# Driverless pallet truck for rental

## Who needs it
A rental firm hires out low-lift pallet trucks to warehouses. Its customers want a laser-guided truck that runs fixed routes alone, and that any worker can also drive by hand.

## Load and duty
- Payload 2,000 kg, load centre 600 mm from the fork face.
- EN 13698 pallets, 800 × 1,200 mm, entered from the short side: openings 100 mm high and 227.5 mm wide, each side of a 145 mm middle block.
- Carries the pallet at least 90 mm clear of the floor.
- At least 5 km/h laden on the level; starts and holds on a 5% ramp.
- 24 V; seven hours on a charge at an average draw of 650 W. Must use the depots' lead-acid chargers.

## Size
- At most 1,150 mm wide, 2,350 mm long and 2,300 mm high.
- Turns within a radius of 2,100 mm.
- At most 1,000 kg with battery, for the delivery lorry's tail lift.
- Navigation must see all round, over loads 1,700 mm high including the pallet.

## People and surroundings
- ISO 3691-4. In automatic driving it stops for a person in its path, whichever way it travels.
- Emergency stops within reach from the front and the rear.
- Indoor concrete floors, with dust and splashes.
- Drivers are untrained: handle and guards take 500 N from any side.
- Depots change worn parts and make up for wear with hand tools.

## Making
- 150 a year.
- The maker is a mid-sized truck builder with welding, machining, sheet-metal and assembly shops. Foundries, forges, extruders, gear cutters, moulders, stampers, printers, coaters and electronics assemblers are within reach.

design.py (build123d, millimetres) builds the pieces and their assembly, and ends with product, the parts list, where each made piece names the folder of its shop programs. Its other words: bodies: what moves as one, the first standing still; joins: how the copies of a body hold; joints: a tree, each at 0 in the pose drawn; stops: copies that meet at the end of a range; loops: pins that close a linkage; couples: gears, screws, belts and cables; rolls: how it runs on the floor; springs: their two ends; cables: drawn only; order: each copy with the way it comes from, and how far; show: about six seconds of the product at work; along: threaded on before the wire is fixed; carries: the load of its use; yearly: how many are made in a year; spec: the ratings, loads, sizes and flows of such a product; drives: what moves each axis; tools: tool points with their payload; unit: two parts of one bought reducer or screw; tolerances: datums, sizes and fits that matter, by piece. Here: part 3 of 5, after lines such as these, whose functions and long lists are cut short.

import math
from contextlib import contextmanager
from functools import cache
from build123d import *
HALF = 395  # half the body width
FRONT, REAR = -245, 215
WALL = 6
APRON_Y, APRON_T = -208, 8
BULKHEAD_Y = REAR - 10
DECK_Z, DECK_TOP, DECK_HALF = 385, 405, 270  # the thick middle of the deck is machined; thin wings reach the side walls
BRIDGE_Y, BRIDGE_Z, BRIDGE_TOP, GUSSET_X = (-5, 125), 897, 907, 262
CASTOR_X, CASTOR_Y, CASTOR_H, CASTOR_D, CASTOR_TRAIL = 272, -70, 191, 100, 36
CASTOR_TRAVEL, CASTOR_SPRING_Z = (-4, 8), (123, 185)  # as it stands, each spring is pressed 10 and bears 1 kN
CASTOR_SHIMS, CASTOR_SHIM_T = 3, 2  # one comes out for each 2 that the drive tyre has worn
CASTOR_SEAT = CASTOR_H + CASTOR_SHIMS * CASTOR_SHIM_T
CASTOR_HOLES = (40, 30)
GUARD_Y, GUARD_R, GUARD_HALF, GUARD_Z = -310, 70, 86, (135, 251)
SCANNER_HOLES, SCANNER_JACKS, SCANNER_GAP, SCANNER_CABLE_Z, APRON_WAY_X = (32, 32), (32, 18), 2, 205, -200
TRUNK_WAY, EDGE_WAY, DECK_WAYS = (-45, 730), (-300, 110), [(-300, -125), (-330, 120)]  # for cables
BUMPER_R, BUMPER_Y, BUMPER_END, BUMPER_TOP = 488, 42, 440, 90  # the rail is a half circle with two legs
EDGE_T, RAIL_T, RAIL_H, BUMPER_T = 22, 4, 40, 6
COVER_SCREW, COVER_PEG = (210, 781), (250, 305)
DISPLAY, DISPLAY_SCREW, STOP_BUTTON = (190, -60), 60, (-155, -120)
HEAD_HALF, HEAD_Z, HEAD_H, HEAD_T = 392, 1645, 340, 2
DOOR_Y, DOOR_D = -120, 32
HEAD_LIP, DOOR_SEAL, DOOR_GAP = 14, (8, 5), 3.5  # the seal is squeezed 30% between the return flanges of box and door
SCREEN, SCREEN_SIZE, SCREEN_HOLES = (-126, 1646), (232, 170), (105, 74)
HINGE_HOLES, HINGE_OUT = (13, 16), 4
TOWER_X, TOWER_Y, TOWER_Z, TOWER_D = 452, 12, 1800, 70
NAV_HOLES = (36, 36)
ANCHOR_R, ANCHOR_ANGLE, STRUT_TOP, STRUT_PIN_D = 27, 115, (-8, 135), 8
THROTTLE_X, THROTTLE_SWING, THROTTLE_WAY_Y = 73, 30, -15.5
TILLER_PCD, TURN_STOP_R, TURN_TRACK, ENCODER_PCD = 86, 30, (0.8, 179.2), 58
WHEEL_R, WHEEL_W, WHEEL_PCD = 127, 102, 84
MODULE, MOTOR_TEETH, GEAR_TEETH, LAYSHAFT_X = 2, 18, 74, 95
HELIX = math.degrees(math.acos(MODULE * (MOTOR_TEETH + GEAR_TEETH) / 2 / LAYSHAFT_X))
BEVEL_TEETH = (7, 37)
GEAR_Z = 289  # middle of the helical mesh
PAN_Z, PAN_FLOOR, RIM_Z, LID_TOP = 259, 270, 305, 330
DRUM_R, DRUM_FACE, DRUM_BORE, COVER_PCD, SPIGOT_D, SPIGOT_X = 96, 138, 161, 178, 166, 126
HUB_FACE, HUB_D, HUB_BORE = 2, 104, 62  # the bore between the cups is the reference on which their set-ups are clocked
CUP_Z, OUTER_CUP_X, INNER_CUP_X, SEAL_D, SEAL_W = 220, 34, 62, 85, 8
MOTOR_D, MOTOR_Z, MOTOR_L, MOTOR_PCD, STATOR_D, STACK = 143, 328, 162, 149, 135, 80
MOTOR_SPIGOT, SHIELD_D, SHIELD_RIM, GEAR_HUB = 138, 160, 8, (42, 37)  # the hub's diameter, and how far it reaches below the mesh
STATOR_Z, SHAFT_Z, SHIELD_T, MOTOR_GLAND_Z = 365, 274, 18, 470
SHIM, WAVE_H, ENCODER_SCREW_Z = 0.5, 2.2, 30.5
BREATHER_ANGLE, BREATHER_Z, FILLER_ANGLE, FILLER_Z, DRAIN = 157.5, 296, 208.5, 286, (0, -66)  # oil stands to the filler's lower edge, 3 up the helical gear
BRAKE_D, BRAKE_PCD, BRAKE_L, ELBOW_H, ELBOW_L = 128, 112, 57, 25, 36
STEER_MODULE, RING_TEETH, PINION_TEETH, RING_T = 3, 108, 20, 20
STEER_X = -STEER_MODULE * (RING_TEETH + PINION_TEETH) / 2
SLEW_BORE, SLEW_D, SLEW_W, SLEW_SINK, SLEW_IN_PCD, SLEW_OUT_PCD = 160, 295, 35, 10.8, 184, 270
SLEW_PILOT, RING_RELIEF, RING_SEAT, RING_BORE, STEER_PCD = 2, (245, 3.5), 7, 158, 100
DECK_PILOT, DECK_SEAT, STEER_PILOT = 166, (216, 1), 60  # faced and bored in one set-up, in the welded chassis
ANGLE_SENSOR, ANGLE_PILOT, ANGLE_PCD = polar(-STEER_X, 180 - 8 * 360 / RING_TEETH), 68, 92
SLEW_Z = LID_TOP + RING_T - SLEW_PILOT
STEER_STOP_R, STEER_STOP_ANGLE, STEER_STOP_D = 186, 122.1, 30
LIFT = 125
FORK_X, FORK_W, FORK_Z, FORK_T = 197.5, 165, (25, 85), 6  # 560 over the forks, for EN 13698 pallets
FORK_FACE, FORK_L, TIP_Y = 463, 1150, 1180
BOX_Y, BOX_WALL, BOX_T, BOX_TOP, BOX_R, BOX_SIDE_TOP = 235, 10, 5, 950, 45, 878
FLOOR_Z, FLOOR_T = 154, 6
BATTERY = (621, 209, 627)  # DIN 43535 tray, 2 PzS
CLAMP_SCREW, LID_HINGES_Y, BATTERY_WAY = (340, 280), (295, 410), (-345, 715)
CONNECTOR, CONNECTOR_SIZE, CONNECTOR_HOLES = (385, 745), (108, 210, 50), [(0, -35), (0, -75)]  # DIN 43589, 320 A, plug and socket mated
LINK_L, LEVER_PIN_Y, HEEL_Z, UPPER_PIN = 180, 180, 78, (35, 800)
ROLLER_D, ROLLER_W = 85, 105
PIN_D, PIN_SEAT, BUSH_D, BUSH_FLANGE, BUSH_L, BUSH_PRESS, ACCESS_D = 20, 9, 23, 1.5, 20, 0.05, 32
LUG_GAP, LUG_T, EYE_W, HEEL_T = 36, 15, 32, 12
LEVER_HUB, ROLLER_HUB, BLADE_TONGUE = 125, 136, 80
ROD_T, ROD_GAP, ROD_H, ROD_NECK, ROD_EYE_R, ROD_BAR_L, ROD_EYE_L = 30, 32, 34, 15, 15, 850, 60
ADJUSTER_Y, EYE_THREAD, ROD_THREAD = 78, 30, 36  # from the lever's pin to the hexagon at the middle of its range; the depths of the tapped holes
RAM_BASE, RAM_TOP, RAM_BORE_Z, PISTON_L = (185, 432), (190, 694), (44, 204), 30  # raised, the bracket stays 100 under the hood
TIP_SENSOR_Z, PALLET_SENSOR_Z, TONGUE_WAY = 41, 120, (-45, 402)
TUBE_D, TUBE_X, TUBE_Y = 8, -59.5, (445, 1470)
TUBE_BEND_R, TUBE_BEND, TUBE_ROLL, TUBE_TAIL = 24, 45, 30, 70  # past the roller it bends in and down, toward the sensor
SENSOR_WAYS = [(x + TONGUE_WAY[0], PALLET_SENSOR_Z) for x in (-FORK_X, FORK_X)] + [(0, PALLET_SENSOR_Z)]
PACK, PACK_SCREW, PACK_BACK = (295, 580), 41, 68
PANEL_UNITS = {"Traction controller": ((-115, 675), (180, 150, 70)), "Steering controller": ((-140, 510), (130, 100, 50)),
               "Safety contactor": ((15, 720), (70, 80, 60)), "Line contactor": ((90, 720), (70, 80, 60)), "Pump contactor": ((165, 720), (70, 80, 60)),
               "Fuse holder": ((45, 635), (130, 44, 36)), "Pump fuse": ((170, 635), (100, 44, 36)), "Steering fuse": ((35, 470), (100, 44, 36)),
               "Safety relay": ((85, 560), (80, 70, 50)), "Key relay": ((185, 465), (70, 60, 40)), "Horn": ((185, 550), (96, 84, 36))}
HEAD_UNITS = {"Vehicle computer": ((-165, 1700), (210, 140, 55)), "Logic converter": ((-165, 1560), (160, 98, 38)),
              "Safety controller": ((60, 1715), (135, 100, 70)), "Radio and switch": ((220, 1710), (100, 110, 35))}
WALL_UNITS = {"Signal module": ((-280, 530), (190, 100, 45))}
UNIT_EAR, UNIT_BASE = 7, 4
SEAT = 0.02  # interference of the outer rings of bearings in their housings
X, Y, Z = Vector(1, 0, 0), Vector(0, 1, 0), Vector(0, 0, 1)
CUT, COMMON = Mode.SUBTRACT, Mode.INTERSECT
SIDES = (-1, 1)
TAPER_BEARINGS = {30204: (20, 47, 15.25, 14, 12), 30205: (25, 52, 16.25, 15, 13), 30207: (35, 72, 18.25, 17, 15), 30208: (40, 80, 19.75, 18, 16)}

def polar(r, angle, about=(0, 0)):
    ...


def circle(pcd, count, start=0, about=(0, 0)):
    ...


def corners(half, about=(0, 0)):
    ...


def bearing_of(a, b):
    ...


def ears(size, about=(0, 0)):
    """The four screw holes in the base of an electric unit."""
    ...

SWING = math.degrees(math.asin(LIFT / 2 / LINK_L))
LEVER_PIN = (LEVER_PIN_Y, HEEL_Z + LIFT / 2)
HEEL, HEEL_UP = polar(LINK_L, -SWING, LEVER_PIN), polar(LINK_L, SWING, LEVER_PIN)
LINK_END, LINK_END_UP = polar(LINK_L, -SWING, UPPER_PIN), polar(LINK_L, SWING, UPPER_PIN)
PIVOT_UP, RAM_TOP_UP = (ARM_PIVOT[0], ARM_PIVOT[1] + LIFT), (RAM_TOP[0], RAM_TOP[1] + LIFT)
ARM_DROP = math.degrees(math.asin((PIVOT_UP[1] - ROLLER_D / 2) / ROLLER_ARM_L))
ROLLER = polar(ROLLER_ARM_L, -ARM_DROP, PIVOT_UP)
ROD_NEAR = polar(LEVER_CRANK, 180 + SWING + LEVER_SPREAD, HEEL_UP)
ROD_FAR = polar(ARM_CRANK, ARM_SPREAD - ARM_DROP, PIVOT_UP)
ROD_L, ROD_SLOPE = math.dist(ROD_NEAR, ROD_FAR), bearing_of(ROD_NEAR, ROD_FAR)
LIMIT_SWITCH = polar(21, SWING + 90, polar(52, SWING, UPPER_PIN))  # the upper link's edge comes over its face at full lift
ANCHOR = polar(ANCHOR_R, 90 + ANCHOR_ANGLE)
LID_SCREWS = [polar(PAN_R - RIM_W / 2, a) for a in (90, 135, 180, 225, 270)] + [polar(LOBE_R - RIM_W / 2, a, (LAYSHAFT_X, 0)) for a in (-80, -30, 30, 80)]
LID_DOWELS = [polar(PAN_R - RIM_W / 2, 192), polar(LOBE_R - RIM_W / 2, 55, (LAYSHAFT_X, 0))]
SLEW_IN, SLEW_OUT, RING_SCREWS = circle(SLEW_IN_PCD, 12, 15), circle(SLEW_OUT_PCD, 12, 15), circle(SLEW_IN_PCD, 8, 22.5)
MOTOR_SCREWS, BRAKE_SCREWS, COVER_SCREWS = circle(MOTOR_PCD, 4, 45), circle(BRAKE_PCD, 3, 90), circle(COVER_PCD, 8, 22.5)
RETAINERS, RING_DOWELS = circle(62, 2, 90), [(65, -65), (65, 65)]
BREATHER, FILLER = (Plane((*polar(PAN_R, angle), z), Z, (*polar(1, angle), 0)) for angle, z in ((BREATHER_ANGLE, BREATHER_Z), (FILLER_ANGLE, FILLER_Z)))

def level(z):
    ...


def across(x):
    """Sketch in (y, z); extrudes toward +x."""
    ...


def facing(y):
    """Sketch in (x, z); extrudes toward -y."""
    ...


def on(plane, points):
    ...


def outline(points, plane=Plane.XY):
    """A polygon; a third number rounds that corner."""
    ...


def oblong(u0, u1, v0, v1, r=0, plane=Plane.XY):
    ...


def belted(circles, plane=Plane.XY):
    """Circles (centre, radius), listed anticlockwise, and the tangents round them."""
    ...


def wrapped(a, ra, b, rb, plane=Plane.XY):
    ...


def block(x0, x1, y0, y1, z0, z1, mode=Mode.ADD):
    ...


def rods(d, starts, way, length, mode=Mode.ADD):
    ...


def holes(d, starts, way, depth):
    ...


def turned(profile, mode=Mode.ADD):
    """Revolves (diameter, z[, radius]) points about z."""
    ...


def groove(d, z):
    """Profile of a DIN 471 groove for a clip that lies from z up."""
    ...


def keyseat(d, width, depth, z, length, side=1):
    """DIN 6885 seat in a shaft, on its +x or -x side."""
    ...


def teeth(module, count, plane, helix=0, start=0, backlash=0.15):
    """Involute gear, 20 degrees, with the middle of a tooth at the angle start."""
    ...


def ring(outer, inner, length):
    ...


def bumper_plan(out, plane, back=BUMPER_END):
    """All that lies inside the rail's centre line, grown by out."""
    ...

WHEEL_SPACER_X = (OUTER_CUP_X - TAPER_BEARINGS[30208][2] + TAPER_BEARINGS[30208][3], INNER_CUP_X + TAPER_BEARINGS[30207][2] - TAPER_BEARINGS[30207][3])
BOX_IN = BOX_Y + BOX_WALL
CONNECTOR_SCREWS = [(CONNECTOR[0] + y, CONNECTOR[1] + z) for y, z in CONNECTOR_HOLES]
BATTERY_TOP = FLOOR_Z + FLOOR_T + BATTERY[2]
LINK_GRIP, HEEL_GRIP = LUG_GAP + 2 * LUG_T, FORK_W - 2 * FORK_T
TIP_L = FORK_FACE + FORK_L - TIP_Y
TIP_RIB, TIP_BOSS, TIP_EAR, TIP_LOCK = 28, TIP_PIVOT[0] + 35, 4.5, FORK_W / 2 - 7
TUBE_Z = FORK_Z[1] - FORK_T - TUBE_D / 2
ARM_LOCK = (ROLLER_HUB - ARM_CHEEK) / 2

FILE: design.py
def make_grommet(hole, t, bore, nose=0):
    """nose: the length of a lead-in cone on the lip that is pushed through."""
    lip = round(1.15 * hole)
    with BuildPart() as piece:
        turned([(bore, -2), (lip, -2), (lip, 0), (hole, 0), (hole, t), (lip, t), (lip, t + 2), *[(hole - 1, t + 2 + nose)] * (nose > 0), (bore, t + 2 + nose)])
    return piece.part


def make_blind_grommet():
    lip, bead = ACCESS_D + 5, ACCESS_D + 2
    with BuildPart() as piece:
        turned([(0, -2), (lip, -2), (lip, 0), (ACCESS_D, 0), (ACCESS_D, WALL), (bead, WALL), (ACCESS_D - 1, WALL + 3), (ACCESS_D - 6, WALL + 3), (ACCESS_D - 6, 0), (0, 0)])
    return piece.part


def make_hinge_leaf(moving):
    """A stop hinge, 50 long, that opens 100 degrees about z; both leaves lie on x = -HINGE_OUT."""
    side, spans = (-1, [(-14.8, -5.2), (5.2, 14.8)]) if moving else (1, [(-25, -15), (-5, 5), (15, 25)])
    with BuildPart() as piece:
        block(-HINGE_OUT, -1.5, side * 4.2, side * 20, -25, 25)
        for z0, z1 in spans:
            rods(7.6, [(0, 0, z0)], Z, z1 - z0)
            block(-HINGE_OUT, -1.5, 0, side * 5, z0, z1)
        if moving:
            holes(4.1, [(0, 0, -25)], Z, 50)
        else:
            rods(4, [(0, 0, -25)], Z, 50)
            stop = [polar(r, 10, polar(1.5, -80)) for r in (0, 16)]
            extrude(outline([stop[0], stop[1], (stop[1][0], 8), (-2, 14), (-2, 0)], level(-5)), 10)
        holes(4.5, [(0, side * HINGE_HOLES[0], s * HINGE_HOLES[1]) for s in SIDES], -X, HINGE_OUT)
    return piece.part


# ---------------------------------------------------------------- bought drive parts

def make_wheel_centre():
    half = WHEEL_W / 2
    with BuildPart() as piece:
        turned([(50, -14), (172, -14, 12), (180, half), (196, half), (196, -half), (180, -half), (172, -26, 8), (50, -26)])
        holes(13, circle(WHEEL_PCD, 5), -Z, 30)
    return piece.part


def make_drive_tyre():
    half = WHEEL_W / 2
    with BuildPart() as piece:
        turned([(196, -half), (2 * WHEEL_R, 3 - half, 8), (2 * WHEEL_R, half - 3, 8), (196, half)])
    return piece.part


BEVEL_SLOPE, GEAR_KEY_Z = BEVEL_TEETH[0] / BEVEL_TEETH[1], GEAR_Z - 12


def make_bevel_pinion():
    """Its origin is the apex of the cones."""
    seat, top = CUP_Z + 1.25 - WHEEL_R, RIM_Z + 13 - 15.25 - WHEEL_R
    with BuildPart() as piece:
        turned([(0, 52), (104 * BEVEL_SLOPE - 0.4, 52), (152 * BEVEL_SLOPE - 0.4, 76), (27, 78), (27, 86), (32, 88), (32, seat), (25.02, seat), (25.02, seat + 15), (24.98, seat + 15),
                (24.98, top - 0.5), (20.02, top - 0.5), (20.02, top + 13), *groove(20, top + 14 + SHIM), (20, top + 18), (0, top + 18)])
        keyseat(25, 8, 4, GEAR_KEY_Z - WHEEL_R, 45)
    return piece.part


def make_crown_wheel():
    hub = INNER_CUP_X + TAPER_BEARINGS[30207][2] + SHIM - LAYSHAFT_X
    with BuildPart() as piece:
        turned([(35, hub), (50, hub), (56, 12), (104, 12), (104, 52 * BEVEL_SLOPE + 0.2), (152, 76 * BEVEL_SLOPE + 0.2), (149, 26), (80, 30), (35, 30)])
        block(-20.8, 20.8, -5, 5, hub, 30, CUT)
    return piece.part


def make_stator():
    with BuildPart() as piece:
        turned([(80.8, 0), (88, 0), (90, -24, 6), (126, -24, 6), (126, 0), (STATOR_D, 0), (STATOR_D, STACK), (126, STACK), (126, STACK + 22, 6), (90, STACK + 22, 6), (88, STACK), (80.8, STACK)])
    return piece.part


def make_rotor():
    with BuildPart() as piece:
        turned([(30, 0), (56, 0), (58, -10), (76, -10), (78, 0), (80, 0), (80, STACK), (78, STACK), (76, STACK + 10), (58, STACK + 10), (56, STACK), (30, STACK)])
    return piece.part


def make_brake_body():
    with BuildPart() as piece:
        turned([(44, 0), (BRAKE_D, 0), (BRAKE_D, 9), (44, 9)])
        turned([(40, 18), (BRAKE_D, 18), (BRAKE_D, BRAKE_L), (40, BRAKE_L)])
        rods(10, on(level(9), BRAKE_SCREWS), Z, 9)
        holes(6.4, BRAKE_SCREWS, Z, BRAKE_L)
        holes(4, on(level(BRAKE_L), circle(ENCODER_PCD, 2)), -Z, 10)
    return piece.part


def make_brake_disc():
    with BuildPart() as piece:
        turned([(20, 8), (34, 8), (34, 9.3), (98, 9.3), (98, 17.7), (34, 17.7), (34, 30), (20, 30)])
        block(0, 12.8, -3, 3, 8, 30, CUT)
    return piece.part


def make_encoder_body(bore):
    with BuildPart() as piece:
        turned([(40, 0), (68, 0), (68, 4), (48, 4), (48, 26), (bore + 4.4, 26), (bore + 4.4, 22.2), (bore + 10.2, 22.2), (bore + 10.2, 7.8), (bore + 1, 7.8), (bore + 1, 4), (40, 4)])
        holes(4.5, circle(ENCODER_PCD, 2), Z, 4)
    return piece.part


def make_encoder_hub(bore):
    with BuildPart() as piece:
        turned([(bore + 0.02, 8), (bore + 10, 8), (bore + 10, 22), (bore + 4, 22), (bore + 4, 26.5), (bore + 16, 26.5), (bore + 16, 34.5), (bore + 0.02, 34.5)])
        holes(4, [(0, 0, ENCODER_SCREW_Z)], Y, bore / 2 + 8)
    return piece.part


def make_slewing_ring(outer):
    mid, (race, rim) = SLEW_W / 2, (228, SLEW_D) if outer else (227.5, SLEW_BORE)
    with BuildPart() as piece:
        turned([(rim, 0, 0.6), (race, 0), (race, mid - 9.9), (race + 19.8, mid), (race, mid + 9.9), (race, SLEW_W), (rim, SLEW_W, 0.6)])
        if outer:
            holes(11, SLEW_OUT, Z, SLEW_W)
            holes(17.5, on(level(SLEW_W), SLEW_OUT), -Z, SLEW_SINK)
        else:
            holes(10, SLEW_IN, Z, SLEW_W)
    return piece.part


STEER_NOSE = DECK_TOP - LID_TOP - RING_T - 6


def make_steering_motor():
    with BuildPart() as piece:
        extrude(oblong(-46, 46, -46, 46, 8), 10)
        turned([(28.2, -STEER_NOSE), (STEER_PILOT - 1, -STEER_NOSE), (STEER_PILOT - 0.03, 0.5 - STEER_NOSE), (STEER_PILOT - 0.03, 10), (80, 10), (80, 115), (76, 115), (76, 232, 4), (60, 232), (60, 256, 4), (0, 256), (0, -9.8), (36.2, -9.8), (36.2, -20.2), (28.2, -20.2)])
        holes(9, circle(STEER_PCD, 4, 45), Z, 10)
    return piece.part


def make_steering_output():
    seat = -STEER_NOSE - 4
    with BuildPart() as piece:
        turned([(0, seat - 23.5), (22, seat - 23.5), (22, seat), (28, seat), (28, -20), (36, -20), (36, -10), (0, -10)])
        keyseat(22, 6, 3.5, seat - 12, 20)
        holes(8, [(0, 0, seat - 23.5)], Z, 19)
    return piece.part


def make_angle_encoder():
    """It reads the ring gear itself, and goes in through the deck with its pinion on."""
    fit = ANGLE_PILOT - 0.04
    with BuildPart() as piece:
        extrude(belted([((ANGLE_PCD / 2, 0), 9), ((0, 0), 37), ((-ANGLE_PCD / 2, 0), 9), ((0, 0), 37)]), 6)
        turned([(12.1, -22), (fit - 1, -22), (fit, -21.5), (fit, 6), (58, 6), (58, 58, 4), (0, 58), (0, -4.9), (20.1, -4.9), (20.1, -15.1), (12.1, -15.1)])
        holes(6.6, circle(ANGLE_PCD, 2), Z, 6)
    return piece.part


def make_angle_pinion():
    top = LID_TOP + RING_T - 4 - DECK_TOP
    with BuildPart() as piece:
        extrude(teeth(STEER_MODULE, PINION_TEETH, level(top), start=bearing_of(ANGLE_SENSOR, (0, 0)) + 180 / PINION_TEETH), 12, -Z)
        turned([(0, top), (12, top), (12, -15), (20, -15), (20, -5), (0, -5)])
    return piece.part


def make_castor_head():
    """The castor's parts are drawn about its swivel, from the floor. The collar on the post stops the slider."""
    top, collar = CASTOR_SPRING_Z[1], CASTOR_SPRING_Z[0] + CASTOR_TRAVEL[1] + 1
    with BuildPart() as piece:
        extrude(oblong(-51, 51, -42, 42, 10, level(top)), CASTOR_H - top)
        turned([(0, top), (30, top), (30, collar + 10), (36, collar + 10), (36, collar), (0, collar)])
        holes(9, on(level(top), corners(CASTOR_HOLES)), Z, CASTOR_H - top)
    return piece.part


def make_castor_slider():
    seat, top = CASTOR_SPRING_Z[0], CASTOR_SPRING_Z[1] - CASTOR_TRAVEL[1]
    lip = seat + CASTOR_TRAVEL[1] + 11 - CASTOR_TRAVEL[0]
    with BuildPart() as piece:
        turned([(0, seat), (36.1, seat), (36.1, lip), (30.1, lip), (30.1, top), (46, top), (46, seat), (68, seat), (68, seat - 6),
                (24, seat - 6), (24, seat - 14.2), (36, seat - 14.2), (36, seat - 17), (0, seat - 17)])
    return piece.part


def make_castor_spring():
    return ring(66, 48, CASTOR_SPRING_Z[1] - CASTOR_SPRING_Z[0])


CASTOR_AXLE = (CASTOR_TRAIL, CASTOR_D / 2)


def make_castor_fork():
    top, (y, z) = CASTOR_SPRING_Z[0] - 6.1, CASTOR_AXLE
    with BuildPart() as piece:
        turned([(24.2, top), (68, top), (68, top - 7.9), (24.2, top - 7.9)])
        for x in (-27, 22):
            extrude(outline([(-22, top - 4), (22, top - 4), (y + 17, z - 15, 13), (y - 14, z - 15, 13)], across(x)), 5)
        rods(15, [(-32, y, z)], X, 64)
    return piece.part


def make_castor_wheel():
    with BuildPart() as piece:
        turned([(15.1, -21.8), (34, -21.8), (36, -14), (76, -14), (78, -20), (CASTOR_D, -20, 5), (CASTOR_D, 20, 5), (78, 20), (76, 14), (36, 14), (34, 21.8), (15.1, 21.8)])
    return piece.part


def make_load_roller():
    half, bore = ROLLER_W / 2, 47 - SEAT
    with BuildPart() as piece:
        turned([(bore, -half), (ROLLER_D, -half, 4), (ROLLER_D, half, 4), (bore, half), (bore, half - 14), (41, half - 14), (41, 14 - half), (bore, 14 - half)])
    return piece.part


RAM_L = math.dist(RAM_BASE, RAM_TOP_UP)


def eye(d, width, bore):
    rods(d, [(-width / 2, 0, 0)], X, width)
    holes(bore, [(-width / 2, 0, 0)], X, width)


def make_cylinder_barrel():
    with BuildPart() as piece:
        floor, gland = RAM_BORE_Z
        turned([(0, 18), (32, 18), (32, 32), (60, 32), (60, gland + 30), (30.1, gland + 30), (30.1, gland), (50, gland), (50, floor), (0, floor)])
        eye(46, LUG_GAP - 1, PIN_D + 0.1)
        rods(26, [(27, 0, 48)], X, 13)
    return piece.part


def make_cylinder_rod():
    """About its eye; the piston is at the far end."""
    end = RAM_BORE_Z[0] + LIFT - RAM_L
    with BuildPart() as piece:
        turned([(0, -18), (30, -18), (30, end + PISTON_L), (49.9, end + PISTON_L), (49.9, end), (0, end)])
        eye(46, LUG_GAP - 1, PIN_D + 0.1)
    return piece.part


def make_power_pack():
    """Tank below, motor above; the valve block between them seats on the bulkhead."""
    with BuildPart() as piece:
        turned([(0, -165), (120, -165, 14), (120, -30), (100, -30), (100, 30), (114, 30), (114, 150), (118, 150), (118, 190, 12), (0, 190)])
        block(-55, 55, -62, PACK_BACK, -29, 29)
        rods(22, [(-20, -60, 0)], -Y, 58)  # lowering valve and its coil
        block(-40, 0, -112, -70, -20, 20)
        rods(28, [(25, -40, -55)], -Y, 52)  # filler
        rods(32, [(25, -90, -72)], Z, 62)
        rods(20, [(-55, 0, 0)], -X, 16)  # pressure port, G3/8
        rods(12, [(s * 20, -50, 168) for s in SIDES], -Y, 26)  # motor studs
        holes(10, [(s * PACK_SCREW, PACK_BACK, 0) for s in SIDES], -Y, 20)
    return piece.part


STRUT_L = math.dist(ANCHOR, STRUT_TOP)


def make_strut_tube():
    with BuildPart() as piece:
        turned([(0, 6), (6, 6), (6, 10), (18, 12), (18, 92), (8.1, 92), (8.1, 86), (15, 86), (15, 20), (0, 20)])
        eye(16, 6, 8.1)
    return piece.part


def make_strut_rod():
    with BuildPart() as piece:
        turned([(0, 6), (6, 6), (8, 10), (8, STRUT_L - 84), (14.9, STRUT_L - 84), (14.9, STRUT_L - 76), (0, STRUT_L - 76)])
        eye(16, 6, 8.1)
    return piece.part

# ---------------------------------------------------------------- bought electrics

def make_battery():
    w, d, h = BATTERY
    with BuildPart() as piece:
        extrude(oblong(-w / 2, w / 2, -d / 2, d / 2, 6), h)
        extrude(oblong(6 - w / 2, w / 2 - 6, 4 - d / 2, d / 2 - 4, 0, level(h)), -32, mode=CUT)
        cells = [(k - 5.5) * 49 for k in range(12)]
        rods(26, [(x, 0, h - 32) for x in cells], Z, 22)  # vent caps
        rods(20, [(x, s * 62, h - 32) for x in cells for s in SIDES], Z, 16)  # poles and their links
        for k, (a, b) in enumerate(zip(cells, cells[1:])):
            block(a, b, (-1) ** k * 55, (-1) ** k * 69, h - 26, h - 18)
    return piece.part


def make_unit(name):
    """An electric unit on its base plate: y is up, z stands out from the panel."""
    w, h, depth = {**PANEL_UNITS, **WALL_UNITS, **HEAD_UNITS}[name][1]
    body = w / 2 - 2 * UNIT_EAR
    with BuildPart() as piece:
        extrude(oblong(-w / 2, w / 2, -h / 2, h / 2, 4), UNIT_BASE)
        holes(4.5 if name in HEAD_UNITS else 5.5, ears((w, h)), Z, UNIT_BASE)
        if name == "Horn":
            turned([(0, 0), (h - 6, 0), (h - 6, depth - 10, 5), (40, depth - 10), (36, depth), (0, depth)])
        elif "contactor" in name:
            extrude(oblong(-body, body, -h / 2, h / 2, 6), depth - 14)
            rods(10, [(s * 11, 22, depth - 14) for s in SIDES], Z, 14)
        elif "fuse" in name.lower():
            block(-body, body, -16, 16, 0, 18)
            block(24 - body, body - 24, -11, 11, 18, 28)
            rods(10, [(s * (body - 15), 0, 18) for s in SIDES], Z, depth - 18)
        elif "relay" in name:  # a row of terminals above and one below
            block(-body, body, -h / 2, h / 2, 0, depth - 14)
            block(-body, body, 14 - h / 2, h / 2 - 14, depth - 14, depth)
        elif name in PANEL_UNITS:  # power studs and the signal socket
            extrude(oblong(-body, body, -h / 2, h / 2, 8), depth - 16)
            rods(12, [(k * body * 0.4, h / 2 - 16, depth - 16) for k in range(-2, 3)], Z, 16)
            block(-28, 28, 10 - h / 2, 32 - h / 2, depth - 16, depth - 2)
        else:  # cooling ribs and a row of sockets
            block(-body, body, -h / 2, h / 2, 0, depth - 8)
            for k in range(-3, 4):
                block(k * body / 3.5 - 1.5, k * body / 3.5 + 1.5, 28 - h / 2, h / 2, depth - 8, depth)
            block(8 - body, body - 8, 4 - h / 2, 20 - h / 2, depth - 8, depth)
    return piece.part


def make_battery_connector():
    """The socket is screwed to the wall; the plug above it is drawn by its handle."""
    w, h, depth = CONNECTOR_SIZE
    with BuildPart() as piece:
        extrude(oblong(-w / 2, w / 2, -h / 2, 0, 4), depth)
        extrude(oblong(2 - w / 2, w / 2 - 2, -10, h / 2, 4, level(2)), depth - 4)
        extrude(oblong(3 - w / 2, w / 2 - 3, h / 2 - 20, h / 2 + 42, 14, level(depth - 14)), 11)
        extrude(oblong(12 - w / 2, w / 2 - 12, h / 2 + 2, h / 2 + 32, 8, level(depth - 14)), 11, mode=CUT)
        holes(6.6, CONNECTOR_HOLES, Z, depth)
    return piece.part


def make_panel_device(kind):
    """Lamps, buttons and switches for a 22 mm hole; the bezel bears on z = 0."""
    face = {"lamp": [(30, 0), (30, 4), (27, 4), (27, 13, 7), (0, 13)], "button": [(30, 0), (30, 7), (24, 9), (24, 6), (22, 6), (22, 10), (0, 10)],
            "key": [(32, 0), (32, 6), (24, 10), (0, 10)], "stop": [(34, 0), (34, 6), (20, 6), (20, 13), (46, 13), (46, 24, 8), (0, 24)]}[kind]
    with BuildPart() as piece:
        turned([(0, -40), (20, -40), (20, -14), (22, -14), (22, 0), *face])
        if kind == "key":
            block(-1, 1, -5, 5, 6, 10, CUT)
    return piece.part


def make_belly_switch():
    with BuildPart() as piece:
        extrude(oblong(-36, 36, -24, 24, 14), 14)
        fillet(piece.edges().group_by(Axis.Z)[-1], 9)
        rods(16, [(0, 0)], -Z, 11)
    return piece.part


def make_throttle():
    """The fixed collar, with the keys for lift, lower and horn; the wing turns on its sleeve, and its pin is the wing's stop."""
    with BuildPart() as piece:
        turned([(22.1, 0), (38, 0), (38, 11), (26, 11), (26, 24.2), (29, 24.2), (29, 26), (22.1, 26)])
        rods(3, [(16, 0, 11)], Z, 4)
        for angle in (-40, 0, 40):
            rods(8, [(*polar(18, angle), 5.5)], X.rotate(Axis.Z, angle), 3)
        holes(4, [(-19, 0, 5.5)], X, 9)
    return piece.part


def make_throttle_wing():
    with BuildPart() as piece:
        extrude(wrapped((0, 0), 19, (26, 0), 9, level(11.1)), 13)
        holes(26.1, [(0, 0)], Z, 26)
        with BuildSketch(level(11.1)):
            with BuildLine(mode=Mode.PRIVATE) as track:
                CenterArc((0, 0), 16, -THROTTLE_SWING, 2 * THROTTLE_SWING)
            SlotArc(track.wire(), 3.06)
        extrude(amount=4.5, mode=CUT)
    return piece.part


def make_proximity_switch(d):
    """Its face lies on z = 0; it is threaded all along."""
    with BuildPart() as piece:
        turned([(0, 0), (d - 1, 0), (d, 0.5), (d, 30), (d - 3, 30), (d - 3, 34), (0, 34)])
    return piece.part


def make_display():
    with BuildPart() as piece:
        extrude(oblong(-70, 70, -36, 36, 14), 14)
        fillet(piece.edges().group_by(Axis.Z)[-1], 4)
        extrude(oblong(-46, 46, -22, 22, 3, level(14)), -1, mode=CUT)
        rods(24, [(0, 0)], -Z, 16)
        holes(4, [(s * DISPLAY_SCREW, 0) for s in SIDES], Z, 10)
    return piece.part


def make_screen_case():
    w, h = SCREEN_SIZE
    with BuildPart() as piece:
        extrude(oblong(-w / 2, w / 2, -h / 2, h / 2, 5), 9)
        extrude(oblong(-95, 95, -65, 65, 4), -36)
        extrude(oblong(-109.5, 109.5, -61.5, 67.5, 0, level(9)), -2, mode=CUT)
        holes(4, corners(SCREEN_HOLES), Z, 7)
    return piece.part


def make_screen_glass():
    with BuildPart() as piece:
        extrude(oblong(-108, 108, -60, 66, 0, level(7)), 1.8)
    return piece.part


def make_latch_body():
    with BuildPart() as piece:
        extrude(oblong(-22, 22, -80, 28, 18), 9)
        fillet(piece.edges().group_by(Axis.Z)[-1], 3)
        extrude(oblong(-11, 11, -68, -22, 8, level(9)), -5, mode=CUT)
        rods(22, [(0, 0)], -Z, 20)
        holes(10.1, [(0, 0, 9)], -Z, 30)
    return piece.part


LATCH_REACH = DOOR_D + DOOR_GAP + HEAD_T  # the cam catches behind the box's land strip


def make_latch_spindle():
    with BuildPart() as piece:
        turned([(0, -LATCH_REACH), (14, -LATCH_REACH), (14, -20.1), (10, -20.1), (10, 9.1), (20, 9.1), (20, 13), (0, 13)])
        block(-4, 4, -4, 4, -LATCH_REACH - 2.8, -LATCH_REACH)
        holes(5, [(0, 0, -LATCH_REACH - 3)], Z, 14)
    return piece.part


def make_latch_cam():
    with BuildPart() as piece:
        extrude(wrapped((0, 0), 9, (-26, 0), 9, level(-LATCH_REACH)), -3)
        face = piece.faces().sort_by(Axis.Z)[-1]
        chamfer(face.edges(), 5.5, 2.4, reference=face)  # the ramp that draws the door onto its seal
        rods(15, [(0, 0, -LATCH_REACH)], -Z, 3)
        block(-4.05, 4.05, -4.05, 4.05, -LATCH_REACH - 3, -LATCH_REACH, CUT)
    return piece.part


TOWER_TIERS = [(18, 85), (91, 140), (146, 192)]


def make_tower_body():
    with BuildPart() as piece:
        gaps = [p for z0, z1 in TOWER_TIERS for p in ((TOWER_D, z0), (40, z0), (40, z1), (TOWER_D, z1))]
        turned([(10, -16), (20, -16), (20, 0), (TOWER_D - 8, 0), *gaps, (TOWER_D, 227, 6), (0, 227), (0, 10), (10, 10)])
    return piece.part


def make_tower_lens(tier):
    return ring(TOWER_D - 1, 40, TOWER_TIERS[tier][1] - TOWER_TIERS[tier][0])


def make_aerial():
    with BuildPart() as piece:
        turned([(0, -8), (10, -8), (10, 0), (16, 0), (16, 6), (11, 10), (9, 72, 4), (0, 72)])
    return piece.part


def make_navigation_scanner():
    with BuildPart() as piece:
        extrude(oblong(-53, 53, -51, 51, 12), 44)
        turned([(0, 44), (100, 44), (92, 63), (0, 63)])
        holes(5, corners(NAV_HOLES), Z, 12)
    return piece.part


def make_navigation_window():
    with BuildPart() as piece:
        turned([(0, 63), (52, 63), (66, 118), (70, 118), (70, 138, 8), (0, 138)])
    return piece.part


def make_safety_scanner():
    """Hangs from z = 0."""
    with BuildPart() as piece:
        extrude(oblong(-52, 52, -54, 52, 24), -112)
        rods(16, [(0, 52, SCANNER_CABLE_Z + SCANNER_GAP - GUARD_Z[1])], Y, 12)  # its M12 socket
        holes(5, corners(SCANNER_HOLES), -Z, 12)
    return piece.part


def make_safety_window():
    with BuildPart() as piece:
        turned([(0, -112), (100, -112), (88, -152, 6), (0, -152)])
    return piece.part


def make_safety_edge():
    half = RAIL_H / 2
    with BuildPart() as piece:
        extrude(bumper_plan(RAIL_T / 2 + EDGE_T, level(-half)), RAIL_H - 2)
        fillet([e for e in piece.edges() if e.center().Y < BUMPER_END - 1 and e.bounding_box().size.Z < 1], 12)
        extrude(bumper_plan(RAIL_T / 2, Plane.XY, BUMPER_END + 5), half, both=True, mode=CUT)
    return piece.part


# ---------------------------------------------------------------- where each copy sits, in the order of assembly

PLACES, BODIES, JOINS, BOUGHT_SCREWS = {}, {"chassis": []}, [], {}
BENCHES = [[]]
UP = Pos(0, 0, LIFT)
SIDE_NAMES = {-1: "left", 1: "right"}


def at(point, z=Z, x=None):
    return Plane(tuple(point), x_dir=x, z_dir=z).location


def side_view(x, point, angle=0):
    return Pos(x, *point) * Rot(angle, 0, 0)


def step(names, way, travel):
    """way: the side that it comes from, or a list of moves from its place outward."""
    if isinstance(way, list):
        BENCHES[-1].append({"put": names, "path": [list(move) for move in way]})
    else:
        BENCHES[-1].append({"put": names, **({"from": [round(v, 5) for v in way], "travel": travel} if way else {})})


def copy_of(piece, place, body):
    PLACES.setdefault(piece, []).append(place)
    name = f"{piece}-{len(PLACES[piece])}"
    BODIES.setdefault(body, []).append(name)
    return name


def put(piece, places, way=None, travel=60, body="chassis", **joins):
    """Fits copies of a piece from the side way. weld=, press= and so on name what each is joined to."""
    names = [copy_of(piece, place, body) for place in (places if isinstance(places, list) else [places])]
    step(names, way, travel)
    for how, mates in joins.items():
        JOINS.extend([name, mate, how] for name in names for mate in mates)
    return names


def put_unit(parts, place, way=None, travel=60):
    """Fits the parts of one bought unit together: piece, body, and a place within the unit if it has one."""
    names = [copy_of(part[0], place * part[2] if len(part) > 2 else place, part[1]) for part in parts]
    step(names, way, travel)
    return names


@contextmanager
def bench(name, way=None, travel=200):
    """What is put inside is built aside, then fitted as one."""
    BENCHES.append([])
    yield
    steps = BENCHES.pop()
    BENCHES[-1].append({"group": name, "steps": steps})
    step(["@" + name], way, travel)


def screws(kind, d, length, seats, way, body="chassis", via=(), lock=False):
    """Screws whose heads bear on seats and face way; via: further moves that bring them there."""
    piece = f"{kind} M{d}x{length}" + " with thread lock" * lock
    BOUGHT_SCREWS[piece] = {"Cap screw": "ISO4762", "Button screw": "ISO7380", "Hexagon bolt": "ISO4017"}[kind] + f" M{d}x{length}"
    put(piece, [at(seat, way) for seat in seats], [way * (length + 4), *via] if via else way, length + 4, body)


def pinned(piece, d, grip, middle, way, body, seat, reach=8):
    """A headed pin that is pushed through toward way and pressed home in the copy seat, and its circlip."""
    head = Vector(middle) - way * (grip / 2)
    name = put(piece, at(head, way), -way, grip + reach, body, press=[seat])
    put(f"Circlip {d}", at(head + way * (grip + 0.4), way), way, 8, body, snap=name)
    return name


def bushed(owner, x, point, width, body, piece="Pivot bush"):
    for s in SIDES:
        put(piece, at((x + s * width / 2, *point), X * s), X * s, BUSH_L + 2, body, press=owner)


def bearing(kind, number, place, outer_body, inner_body, way, travel):
    parts = ("cup", "cone") if kind == "Taper bearing" else ("outer ring", "inner ring")
    return put_unit([(f"{kind} {number} {parts[0]}", outer_body), (f"{kind} {number} {parts[1]}", inner_body)], place, way, travel)


def press(*pairs):
    JOINS.extend([a, b, "press"] for a, b in pairs)


def panel_device(piece, point, way, wall, body="chassis", up=None):
    put(piece, at(point, way, up), way, 45, body)
    put("Panel nut M22", at(Vector(point) - way * wall, -way), -way, 45, body)


def leaf_holes(places, side, depth):
    return [(place * Pos(-depth, side * HINGE_HOLES[0], s * HINGE_HOLES[1])).position for place in places for s in SIDES]


def hinged(place, fixed_body, moving_body, way):
    leaves = put_unit([("Hinge fixed leaf", fixed_body), ("Hinge moving leaf", moving_body)], place, way, 20)
    for side, body in ((1, fixed_body), (-1, moving_body)):
        screws("Button screw", 4, 8, leaf_holes([place], side, 1.5), way, body, lock=True)
    return leaves


def clinched(sheet, t, hinges, side, inward, body):
    put("Clinch nut M4", [at(p, inward) for p in leaf_holes(hinges, side, HINGE_OUT + t)], inward, 8, body, press=sheet)


def landed(sheet, y, inward, body):
    put("Land strip", [at((s * (HEAD_HALF - (HEAD_LIP + HEAD_T) / 2), y, HEAD_Z), inward, X) for s in SIDES], -inward, 10, body, weld=sheet)


def encoder(name, bore, place, way, fixed_body, moving_body):
    """A hollow shaft encoder: two screws hold its case, a set screw its hub."""
    put_unit([(name, fixed_body), (f"{name} hub", moving_body)], place, way, 45)
    screws("Cap screw", 4, 12, [(place * Pos(*p, 4)).position for p in circle(ENCODER_PCD, 2)], way, fixed_body, lock=True)
    seat = place * at((0, bore / 2 + 8.02, ENCODER_SCREW_Z), Y)
    put("Set screw M4x8", seat, Plane(seat).z_dir, 12, moving_body)


LUG_X = (LUG_GAP + LUG_T) / 2
LUGS_X = [s * FORK_X + k * LUG_X for s in SIDES for k in SIDES]

# 1. The drive chassis, MAG welded
deck = put("Deck", Pos(0, 0, DECK_Z))
for y in SIDES:
    put("Steering stop", Pos(*polar(STEER_STOP_R, y * STEER_STOP_ANGLE), DECK_Z), -Z, weld=deck)
bulkhead = put("Bulkhead", Pos(0, BULKHEAD_Y, 0), Y, weld=deck)
lever_lugs = put("Lever lug", [side_view(x, LEVER_PIN) for x in LUGS_X], -Z, weld=deck + bulkhead)
ram_lugs = put("Cylinder lug", [side_view(s * LUG_X, RAM_BASE) for s in SIDES], Z, weld=deck)
apron = put("Apron", Pos(0, APRON_Y, 0), -Z, weld=deck)
beam = put("Skirt beam", Pos(), -Y, weld=apron)
for s in SIDES:
    side = SIDE_NAMES[s].title()
    wing = put(f"{side} deck wing", Pos(0, 0, DECK_Z), Z, weld=deck + bulkhead + apron)
    wall = put(f"{side} side wall", Pos(), X * s, weld=wing + bulkhead)
    rib = put("Castor rib", Pos(s * CASTOR_X, CASTOR_Y, CASTOR_SEAT + 12) * Rot(0, 0, 90 - 90 * s), -Z, 360, weld=wall + wing)
    put("Castor plate", Pos(s * CASTOR_X, CASTOR_Y, CASTOR_SEAT) * Rot(0, 0, 90 - 90 * s), -Z, 190, weld=wall + rib)
    put(f"{side} corner foot", Pos(), -Y, 120, weld=wall + beam + apron)
gussets = put("Bridge gusset", [Pos(x, BULKHEAD_Y, BRIDGE_Z) for x in (-GUSSET_X - 8, GUSSET_X)], Z, weld=bulkhead)
bridge = put("Bridge", Pos(0, 0, BRIDGE_Z), Z, weld=gussets)
hanger_lugs = put("Hanger lug", [side_view(x, UPPER_PIN) for x in LUGS_X], -Z, weld=bridge)

# 2. Gearbox, rotor and wheel go into the deck from below; stator, brake and encoder follow from above, and come off that way
AXLE, SHIELD_TOP = at((0, 0, WHEEL_R), X, -Y), MOTOR_Z + MOTOR_L + SHIELD_T
with bench("drive unit", -Z, 630):
    lid = put("Gearbox lid", Pos(0, 0, RIM_Z), body="drive unit")[0]  # it is also the motor's lower shield
    outer, low_ring = bearing("Bearing", 6205, Pos(0, 0, MOTOR_Z - 15), "drive unit", "motor shaft", Z, 25)
    press((outer, lid))
    put("Large washer M5", [Pos(*p, MOTOR_Z) for p in RETAINERS], Z, 10, "drive unit")
    screws("Cap screw", 5, 10, on(level(MOTOR_Z + 1), RETAINERS), Z, "drive unit", lock=True)
    with bench("rotor", Z, 225):
        shaft = put("Motor shaft", Pos(0, 0, SHAFT_Z), body="motor shaft")[0]
        put("Traction rotor", Pos(0, 0, STATOR_Z), Z, 240, "motor shaft", press=[shaft])
        top_ring = bearing("Bearing", 6204, Pos(0, 0, MOTOR_Z + MOTOR_L - 4), "drive unit", "motor shaft", Z, 120)[1]
        press((low_ring, shaft), (top_ring, shaft))
    put("Motor shaft seal", at((0, 0, RIM_Z + 7), -Z), -Z, 45, "drive unit", press=[lid])
    put("Key 5x5x20", at((5.5, 0, GEAR_Z), X, Z), X, 10, "motor shaft")
    put("Motor pinion", Pos(0, 0, GEAR_Z), -Z, 30, "motor shaft")
    put("Circlip 17", Pos(0, 0, SHAFT_Z + 2), -Z, 8, "motor shaft", snap=[shaft])
    put("Taper bearing 30204 cup", at((LAYSHAFT_X, 0, RIM_Z + 13), -Z), -Z, 20, "drive unit", press=[lid])
    with bench("layshaft", -Z, 50):
        pinion = put("Bevel pinion", Pos(LAYSHAFT_X, 0, WHEEL_R), body="layshaft")[0]
        put("Taper bearing 30205 cone", Pos(LAYSHAFT_X, 0, CUP_Z), Z, 105, "layshaft", press=[pinion])
        put("Layshaft spacer", Pos(LAYSHAFT_X, 0, CUP_Z + TAPER_BEARINGS[30205][2]), Z, 90, "layshaft")
        put("Key 8x7x45", at((LAYSHAFT_X + 8.5, 0, GEAR_KEY_Z), X, Z), X, 10, "layshaft")
        put("Helical gear", Pos(LAYSHAFT_X, 0, GEAR_Z), Z, 75, "layshaft")
        put("Taper bearing 30204 cone", at((LAYSHAFT_X, 0, RIM_Z + 13), -Z), Z, 25, "layshaft", press=[pinion])
        put("Shim ring 20x28x0.5", Pos(LAYSHAFT_X, 0, RIM_Z + 13 - 1.25), Z, 8, "layshaft")
        put("Circlip 20", Pos(LAYSHAFT_X, 0, RIM_Z + 13 - 1.25 + SHIM), Z, 8, "layshaft", snap=[pinion])
    BENCHES[-1][-1].update(lead=-round(math.pi * MODULE * GEAR_TEETH / math.sin(math.radians(HELIX))), at=[LAYSHAFT_X, 0, GEAR_Z])  # it winds into mesh
    with bench("gearbox housing", -Z, 135):  # set on liquid sealant
        housing = put("Gearbox housing", Pos(), body="drive unit")[0]
        put("Dowel 6x20", [Pos(*p, RIM_Z - 10) for p in LID_DOWELS], Z, 15, "drive unit", press=[housing])
        put("Shim ring 42x52x0.5", Pos(LAYSHAFT_X, 0, CUP_Z - SHIM), Z, 95, "drive unit")  # chosen to set the bevel pinion's depth
        put("Taper bearing 30205 cup", Pos(LAYSHAFT_X, 0, CUP_Z), Z, 95, "drive unit", press=[housing])
        put("Taper bearing 30207 cup", AXLE * Pos(0, 0, INNER_CUP_X), X, 80, "drive unit", press=[housing])
        put("Taper bearing 30208 cup", at((OUTER_CUP_X, 0, WHEEL_R), -X), -X, 40, "drive unit", press=[housing])
        put("Breather", BREATHER.location, BREATHER.z_dir, 20, "drive unit")
        put("Filler plug", FILLER.location, FILLER.z_dir, 15, "drive unit")
    screws("Cap screw", 8, 30, on(level(LID_TOP - 9), LID_SCREWS), Z, "drive unit", lock=True)
    cone = put("Taper bearing 30208 cone", at((OUTER_CUP_X, 0, WHEEL_R), -X), -X, 40, "drive wheel")
    put("Wheel shaft seal", AXLE * Pos(0, 0, HUB_FACE), -X, 15, "drive unit", press=[housing])
    shaft = put("Wheel shaft", AXLE, -X, 140, "drive wheel", press=cone)[0]  # the cone is backed through the drum while the shaft is pressed in
    put("Wheel spacer", AXLE * Pos(0, 0, WHEEL_SPACER_X[0]), X, 110, "drive wheel")
    put("Taper bearing 30207 cone", AXLE * Pos(0, 0, INNER_CUP_X), X, 80, "drive wheel", press=[shaft])
    put("Shim ring 35x45x0.5", AXLE * Pos(0, 0, INNER_CUP_X + TAPER_BEARINGS[30207][2]), X, 65, "drive wheel")  # chosen to set the backlash
    for s in SIDES:
        put("Key 10x8x40", AXLE * at((s * 12.5, 0, 102), X * s, Z), -Y * s, 10, "drive wheel")
    put("Crown wheel", AXLE * Pos(0, 0, LAYSHAFT_X), X, 65, "drive wheel")
    put("Shaft nut", AXLE * Pos(0, 0, LAYSHAFT_X + 30), X, 15, "drive wheel")
    LID_SIDE = at((DRUM_FACE, 0, WHEEL_R), X, Y)
    with bench("gearbox cover", X, 20):
        put("Gearbox cover", LID_SIDE, body="drive unit")
        put("Cover O-ring", LID_SIDE * Pos(0, 0, -5), -X, 12, "drive unit")
        put("Sealing ring", LID_SIDE * Pos(*DRAIN, 8), X, 8, "drive unit")
        put("Drain plug", LID_SIDE * Pos(*DRAIN, 9.5), X, 16, "drive unit")
    screws("Cap screw", 6, 20, [(DRUM_FACE + 8, y, WHEEL_R + z) for y, z in COVER_SCREWS], X, "drive unit", lock=True)
    put("Dowel 6x20", [Pos(*p, LID_TOP - 10) for p in RING_DOWELS], Z, 15, "drive unit", press=[lid])
    put("Ring gear", Pos(0, 0, LID_TOP), Z, 280, "drive unit")
    screws("Cap screw", 10, 20, on(level(LID_TOP + RING_SEAT), RING_SCREWS), Z, "drive unit", lock=True)
    put_unit([("Slewing bearing outer ring", "drive unit"), ("Slewing bearing inner ring", "chassis")], Pos(0, 0, SLEW_Z), Z, 260)
    screws("Cap screw", 10, 40, on(level(SLEW_Z + SLEW_W - SLEW_SINK), SLEW_OUT), Z, "drive unit", lock=True)
    put("Slewing spacer", Pos(0, 0, SLEW_Z + SLEW_W), Z, 225)
    put("Tie rod with thread lock", [Pos(*p, SHIELD_TOP) for p in MOTOR_SCREWS], Z, 195, "drive unit")
    put_unit([("Drive wheel centre", "drive wheel"), ("Drive tyre", "drive wheel")], AXLE, -X, 90)
    screws("Hexagon bolt", 12, 25, [(AXLE * Pos(*p, -26)).position for p in circle(WHEEL_PCD, 5)], -X, "drive wheel", lock=True)
screws("Cap screw", 10, 40, on(level(DECK_TOP), SLEW_IN), Z, via=[Z * 200, Y * -400], lock=True)
with bench("stator", [Z * 285, Y * -400]):
    case = put("Motor housing", Pos(0, 0, MOTOR_Z), body="drive unit")
    put("Traction stator", Pos(0, 0, STATOR_Z), Z, 155, "drive unit", press=case)
    put("Elbow gland", at((0, MOTOR_D / 2, MOTOR_GLAND_Z), Y, Z), Y, 15, "drive unit")
put("Wave washer", Pos(0, 0, MOTOR_Z + MOTOR_L + 10), [Z * 110, Y * -400], body="drive unit")
put("Motor shield", Pos(0, 0, MOTOR_Z + MOTOR_L), [Z * 120, Y * -400], body="drive unit")
put("Insert nut M5", [Pos(*p, MOTOR_Z + MOTOR_L + SHIELD_RIM) for p in MOTOR_SCREWS], [Z * 115, Y * -400], body="drive unit")
put("Key 6x6x20", at((6.5, 0, SHAFT_Z + 253), X, Z), [X * 10, Y * -400], body="motor shaft")
put_unit([("Brake body", "drive unit"), ("Brake disc", "motor shaft")], Pos(0, 0, SHIELD_TOP), [Z * 100, Y * -400])
screws("Cap screw", 6, 70, on(level(SHIELD_TOP + BRAKE_L), BRAKE_SCREWS), Z, "drive unit", [Z * 50, Y * -400], lock=True)
encoder("Motor encoder", 12, Pos(0, 0, SHIELD_TOP + BRAKE_L), Z, "drive unit", "motor shaft")

# 3. Signal module, steering motor and encoder, and castors
middle, size = WALL_UNITS["Signal module"]
put("Signal module", at((middle[0], BULKHEAD_Y, middle[1]), -Y, X), [Y * -300, Z * 500])
screws("Cap screw", 5, 10, on(facing(BULKHEAD_Y - UNIT_BASE), ears(size, middle)), -Y, via=[Y * -290, Z * 500], lock=True)
put_unit([("Steering encoder", "chassis"), ("Steering encoder pinion", "encoder pinion")], Pos(*ANGLE_SENSOR, DECK_TOP), [Z * 78, Y * -340])
screws("Cap screw", 6, 20, on(level(DECK_TOP + 6), circle(ANGLE_PCD, 2, 0, ANGLE_SENSOR)), Z, via=[Z * 60, Y * -340], lock=True)
put_unit([("Steering gear motor", "chassis"), ("Steering output shaft", "steering pinion")], Pos(STEER_X, 0, DECK_TOP), [Z * 78, Y * -260])
screws("Cap screw", 8, 25, on(level(DECK_TOP + 10), circle(STEER_PCD, 4, 45, (STEER_X, 0))), Z, via=[Z * 250, Y * -300], lock=True)
put("Key 6x6x20", at((STEER_X + 7.5, 0, LID_TOP + RING_T / 2), X, Z), X, 8, "steering pinion")
put("Steering pinion", Pos(STEER_X, 0, LID_TOP - 2), -Z, 30, "steering pinion")
put("Large washer M8", Pos(STEER_X, 0, LID_TOP - 5), -Z, 10, "steering pinion")
screws("Hexagon bolt", 8, 16, [(STEER_X, 0, LID_TOP - 5)], -Z, "steering pinion", lock=True)
for s, side in SIDE_NAMES.items():
    wheel = at((0, *CASTOR_AXLE), X)
    place = Pos(s * CASTOR_X, CASTOR_Y, 0)
    for k in range(CASTOR_SHIMS):
        put("Castor shim", place * Pos(0, 0, CASTOR_SEAT - (k + 1) * CASTOR_SHIM_T), -Z, 200)
    put_unit([("Castor head", "chassis"), ("Castor spring", "chassis", Pos(0, 0, CASTOR_SPRING_Z[0])), ("Castor slider", f"{side} castor slider"),
              ("Castor fork", f"{side} castor"), ("Castor wheel", f"{side} castor wheel", wheel)], place, -Z, 200)
    screws("Hexagon bolt", 8, 25, on(level(CASTOR_SPRING_Z[1]), corners(CASTOR_HOLES, (s * CASTOR_X, CASTOR_Y))), -Z, lock=True)

# 4. Hydraulics, and the grommets of the chassis
put("Power pack", Pos(PACK[0], BULKHEAD_Y - PACK_BACK, PACK[1]), -Y, 100)
screws("Hexagon bolt", 10, 25, [(PACK[0] + s * PACK_SCREW, REAR, PACK[1]) for s in SIDES], Y, lock=True)
put("Grommet 44x6", [Pos(*p, DECK_Z) for p in DECK_WAYS], Z, 30)
put("Grommet 20x10", at((EDGE_WAY[0], BULKHEAD_Y, EDGE_WAY[1]), Y), Y, 15)
put("Grommet 20x8", [at(p, Y) for p in on(facing(APRON_Y), [(APRON_WAY_X, SCANNER_CABLE_Z)] + [(s * COVER_PEG[0], COVER_PEG[1]) for s in SIDES])], Y, 15)
RAM_WAY = (Vector(0, *RAM_TOP_UP) - Vector(0, *RAM_BASE)).normalized()
put_unit([("Cylinder barrel", "cylinder"), ("Cylinder rod", "piston", Pos(0, 0, RAM_L))], at((0, *RAM_BASE), RAM_WAY, X), Y, 80)
pinned("Link pin", PIN_D, LINK_GRIP, (0, *RAM_BASE), X, "chassis", ram_lugs[0])

# 5. The fork frame, MAG welded, with its linkage
with bench("fork frame", Y, 260):
    front = put("Box front wall", UP * Pos(0, BOX_Y, 0), body="forks")
    link_brackets = put("Link bracket", [side_view(x, LINK_END_UP) for x in LUGS_X], -Y, body="forks", weld=front)
    ram_brackets = put("Cylinder bracket", [side_view(s * LUG_X, RAM_TOP_UP) for s in SIDES], -Y, body="forks", weld=front)
    floor = put("Box floor", UP * Pos(0, BOX_IN, FLOOR_Z), Y, body="forks", weld=front)
    heels = {s: put("Heel plate", [side_view(s * FORK_X + k * (HEEL_GRIP - HEEL_T) / 2, HEEL_UP) for k in SIDES], -Z, body="forks", weld=front + floor) for s in SIDES}
    shell = put("Box shell", UP, Y, 950, "forks", weld=front + floor + heels[-1] + heels[1])
    for s in SIDES:
        put("Battery shelf", UP * Pos(s * CLAMP_SCREW[0], CLAMP_SCREW[1], BATTERY_TOP) * Rot(0, 0, 90 - 90 * s), Z, 170, "forks", weld=shell)
        blade = put("Fork blade", UP * Pos(s * FORK_X, FORK_FACE - BOX_T, FORK_Z[1]), Y, 810, "forks", weld=shell + heels[s])
        tip = put("Fork tip", UP * Pos(s * FORK_X, TIP_Y, FORK_Z[1]), Y, body="forks", weld=blade + heels[s])
        put("Cable tube", UP * Pos(s * FORK_X + TUBE_X, TUBE_Y[0], TUBE_Z) * Rot(0, TUBE_ROLL, 0), -Z, 70, "forks", weld=blade + tip)
    for k, (s, side) in enumerate(SIDE_NAMES.items()):
        x, lever, rod, arm, link = s * FORK_X, f"{side} lever", f"{side} rod", f"{side} roller arm", f"{side} link"
        put("Fork tip sensor", at((x, TIP_Y + TIP_L - 0.5, TIP_SENSOR_Z + LIFT), -Y), Y, 40, "forks")
        put("Lock nut M18", at((x, TIP_Y + TIP_L - 8, TIP_SENSOR_Z + LIFT), -Y), [Y * -30, Z * -60], body="forks")
        put("Grommet 20x6", UP * at((x + TONGUE_WAY[0], TONGUE_WAY[1], FORK_Z[1] - FORK_T), Z), -Z, 70, "forks")
        with bench(f"{side} linkage", -Z, 220):
            along, normal = Y.rotate(Axis.X, ROD_SLOPE), Z.rotate(Axis.X, ROD_SLOPE)
            near, far = Vector(x, *ROD_NEAR), Vector(x, *ROD_FAR)
            bar = put("Push rod", side_view(x, ROD_FAR, ROD_SLOPE) * Pos(0, -ROD_BAR_L, 0), body=rod)
            with bench(f"{side} adjuster", -along, 30):
                put("Adjusting screw", at(near + along * ADJUSTER_Y, along, normal), body=rod)
                put("Thin nut M20", at(far - along * ROD_BAR_L, -along, normal), along, 40, rod)
                put("Thin nut M20x1.5", at(near + along * ROD_EYE_L, along, normal), -along, 35, rod)
            rod_eye = put("Rod eye", side_view(x, ROD_NEAR, ROD_SLOPE), -along, 30, rod)
            with bench(lever, Z, 70):
                owner = put("Lift lever", side_view(x, HEEL_UP, SWING), body=lever)
                bushed(owner, x, HEEL_UP, LEVER_HUB, lever, "Long pivot bush")
                bushed(owner, x, LEVER_PIN, EYE_W, lever)
                bushed(owner, x, ROD_NEAR, ROD_GAP, lever, "Rod bush")
            pivot = put("Rod pin", at(near, X, along), X, 80, rod)
            put("Spring pin", at(near - normal * ROD_EYE_R, -normal), -normal, 40, rod, press=rod_eye + pivot)
            with bench(arm, Y, 90):
                owner = put("Roller arm", side_view(x, PIVOT_UP, -ARM_DROP), body=arm)
                bushed(owner, x, PIVOT_UP, ROLLER_HUB, arm, "Long pivot bush")
                bushed(owner, x, ROD_FAR, ROD_GAP, arm, "Rod bush")
                outward, upward = Y.rotate(Axis.X, -ARM_DROP), Z.rotate(Axis.X, -ARM_DROP)
                hub = at((x, *ROLLER), X, outward)
                with bench(f"{side} roller", outward, 80):
                    roller = put("Load roller", hub, body=f"{side} roller")[0]
                    for j in SIDES:
                        press((bearing("Bearing", 6204, hub * Pos(0, 0, j * (ROLLER_W / 2 - 7) - 7), f"{side} roller", arm, X * j, 20)[0], roller))
                put("Shim ring 20x28x1.2", [hub * Pos(0, 0, z) for z in (-ROLLER_W / 2 - 1.2, ROLLER_W / 2)], outward, 60, arm)
                pivot = put("Roller axle", hub, X, 140, arm)
                put("Spring pin", at(Vector(x + ARM_LOCK, *ROLLER) + upward * 15, upward), upward, 40, arm, press=owner + pivot)
            pivot = put("Rod pin", at(far, X, along), X, 110, rod)
            put("Spring pin", at(far + normal * ROD_EYE_R, normal), normal, 40, rod, press=bar + pivot)
        pinned("Heel pin", PIN_D, HEEL_GRIP, (x, *HEEL_UP), X * s, "forks", heels[s][1 - k])
        pivot = put("Arm pin", at((x, *PIVOT_UP), X, Y), X * s, 170, "forks")
        put("Spring pin", at((x + TIP_LOCK, PIVOT_UP[0], PIVOT_UP[1] - 15), -Z), -Z, 40, "forks", press=[f"Fork tip-{k + 1}"] + pivot)
        with bench(link, -Y, 70):
            owner = put("Upper link", side_view(x, UPPER_PIN, SWING), body=link)
            bushed(owner, x, UPPER_PIN, EYE_W, link)
            bushed(owner, x, LINK_END_UP, EYE_W, link)
        pinned("Link pin", PIN_D, LINK_GRIP, (x, *LINK_END_UP), X * s, "forks", link_brackets[1 + k])
    put("Pallet sensor", UP * at((0, FORK_FACE - 0.5, PALLET_SENSOR_Z), -Y), Y, 40, "forks")
    put("Lock nut M18", UP * at((0, FORK_FACE - BOX_T, PALLET_SENSOR_Z), -Y), [Y * -40, Z * -130], body="forks")
    put("Battery connector", UP * at((BOX_T - HALF, *CONNECTOR), X, Y), [X * 100, Z * 350], body="forks")
    screws("Cap screw", 6, 55, [p + Z * LIFT for p in on(across(BOX_T - HALF + CONNECTOR_SIZE[2]), CONNECTOR_SCREWS)], X, "forks", [Z * 350], lock=True)
    put("Grommet 44x10", UP * at((BATTERY_WAY[0], BOX_Y, BATTERY_WAY[1]), Y), -Y, 15, "forks")
    put("Grommet 20x10", [UP * at(p, Y) for p in on(facing(BOX_Y), SENSOR_WAYS)], -Y, 15, "forks")
for k, s in enumerate(SIDES):
    pinned("Link pin", PIN_D, LINK_GRIP, (s * FORK_X, *LEVER_PIN), -X * s, "chassis", lever_lugs[3 * k], HALF - FORK_X)
    pinned("Link pin", PIN_D, LINK_GRIP, (s * FORK_X, *UPPER_PIN), X * s, "chassis", hanger_lugs[1 + k])
pinned("Link pin", PIN_D, LINK_GRIP, (0, *RAM_TOP_UP), X, "forks", ram_brackets[0])
for s in SIDES:
    put("Blind grommet", at((s * HALF, *UPPER_PIN), -X * s), X * s, 15)
put("Proximity switch", at((FORK_X - LUG_GAP / 2 + 0.5, *LIMIT_SWITCH), -X), -X, 25)
put("Lock nut M12", at((FORK_X - LUG_GAP / 2 - LUG_T, *LIMIT_SWITCH), -X), -X, 25)
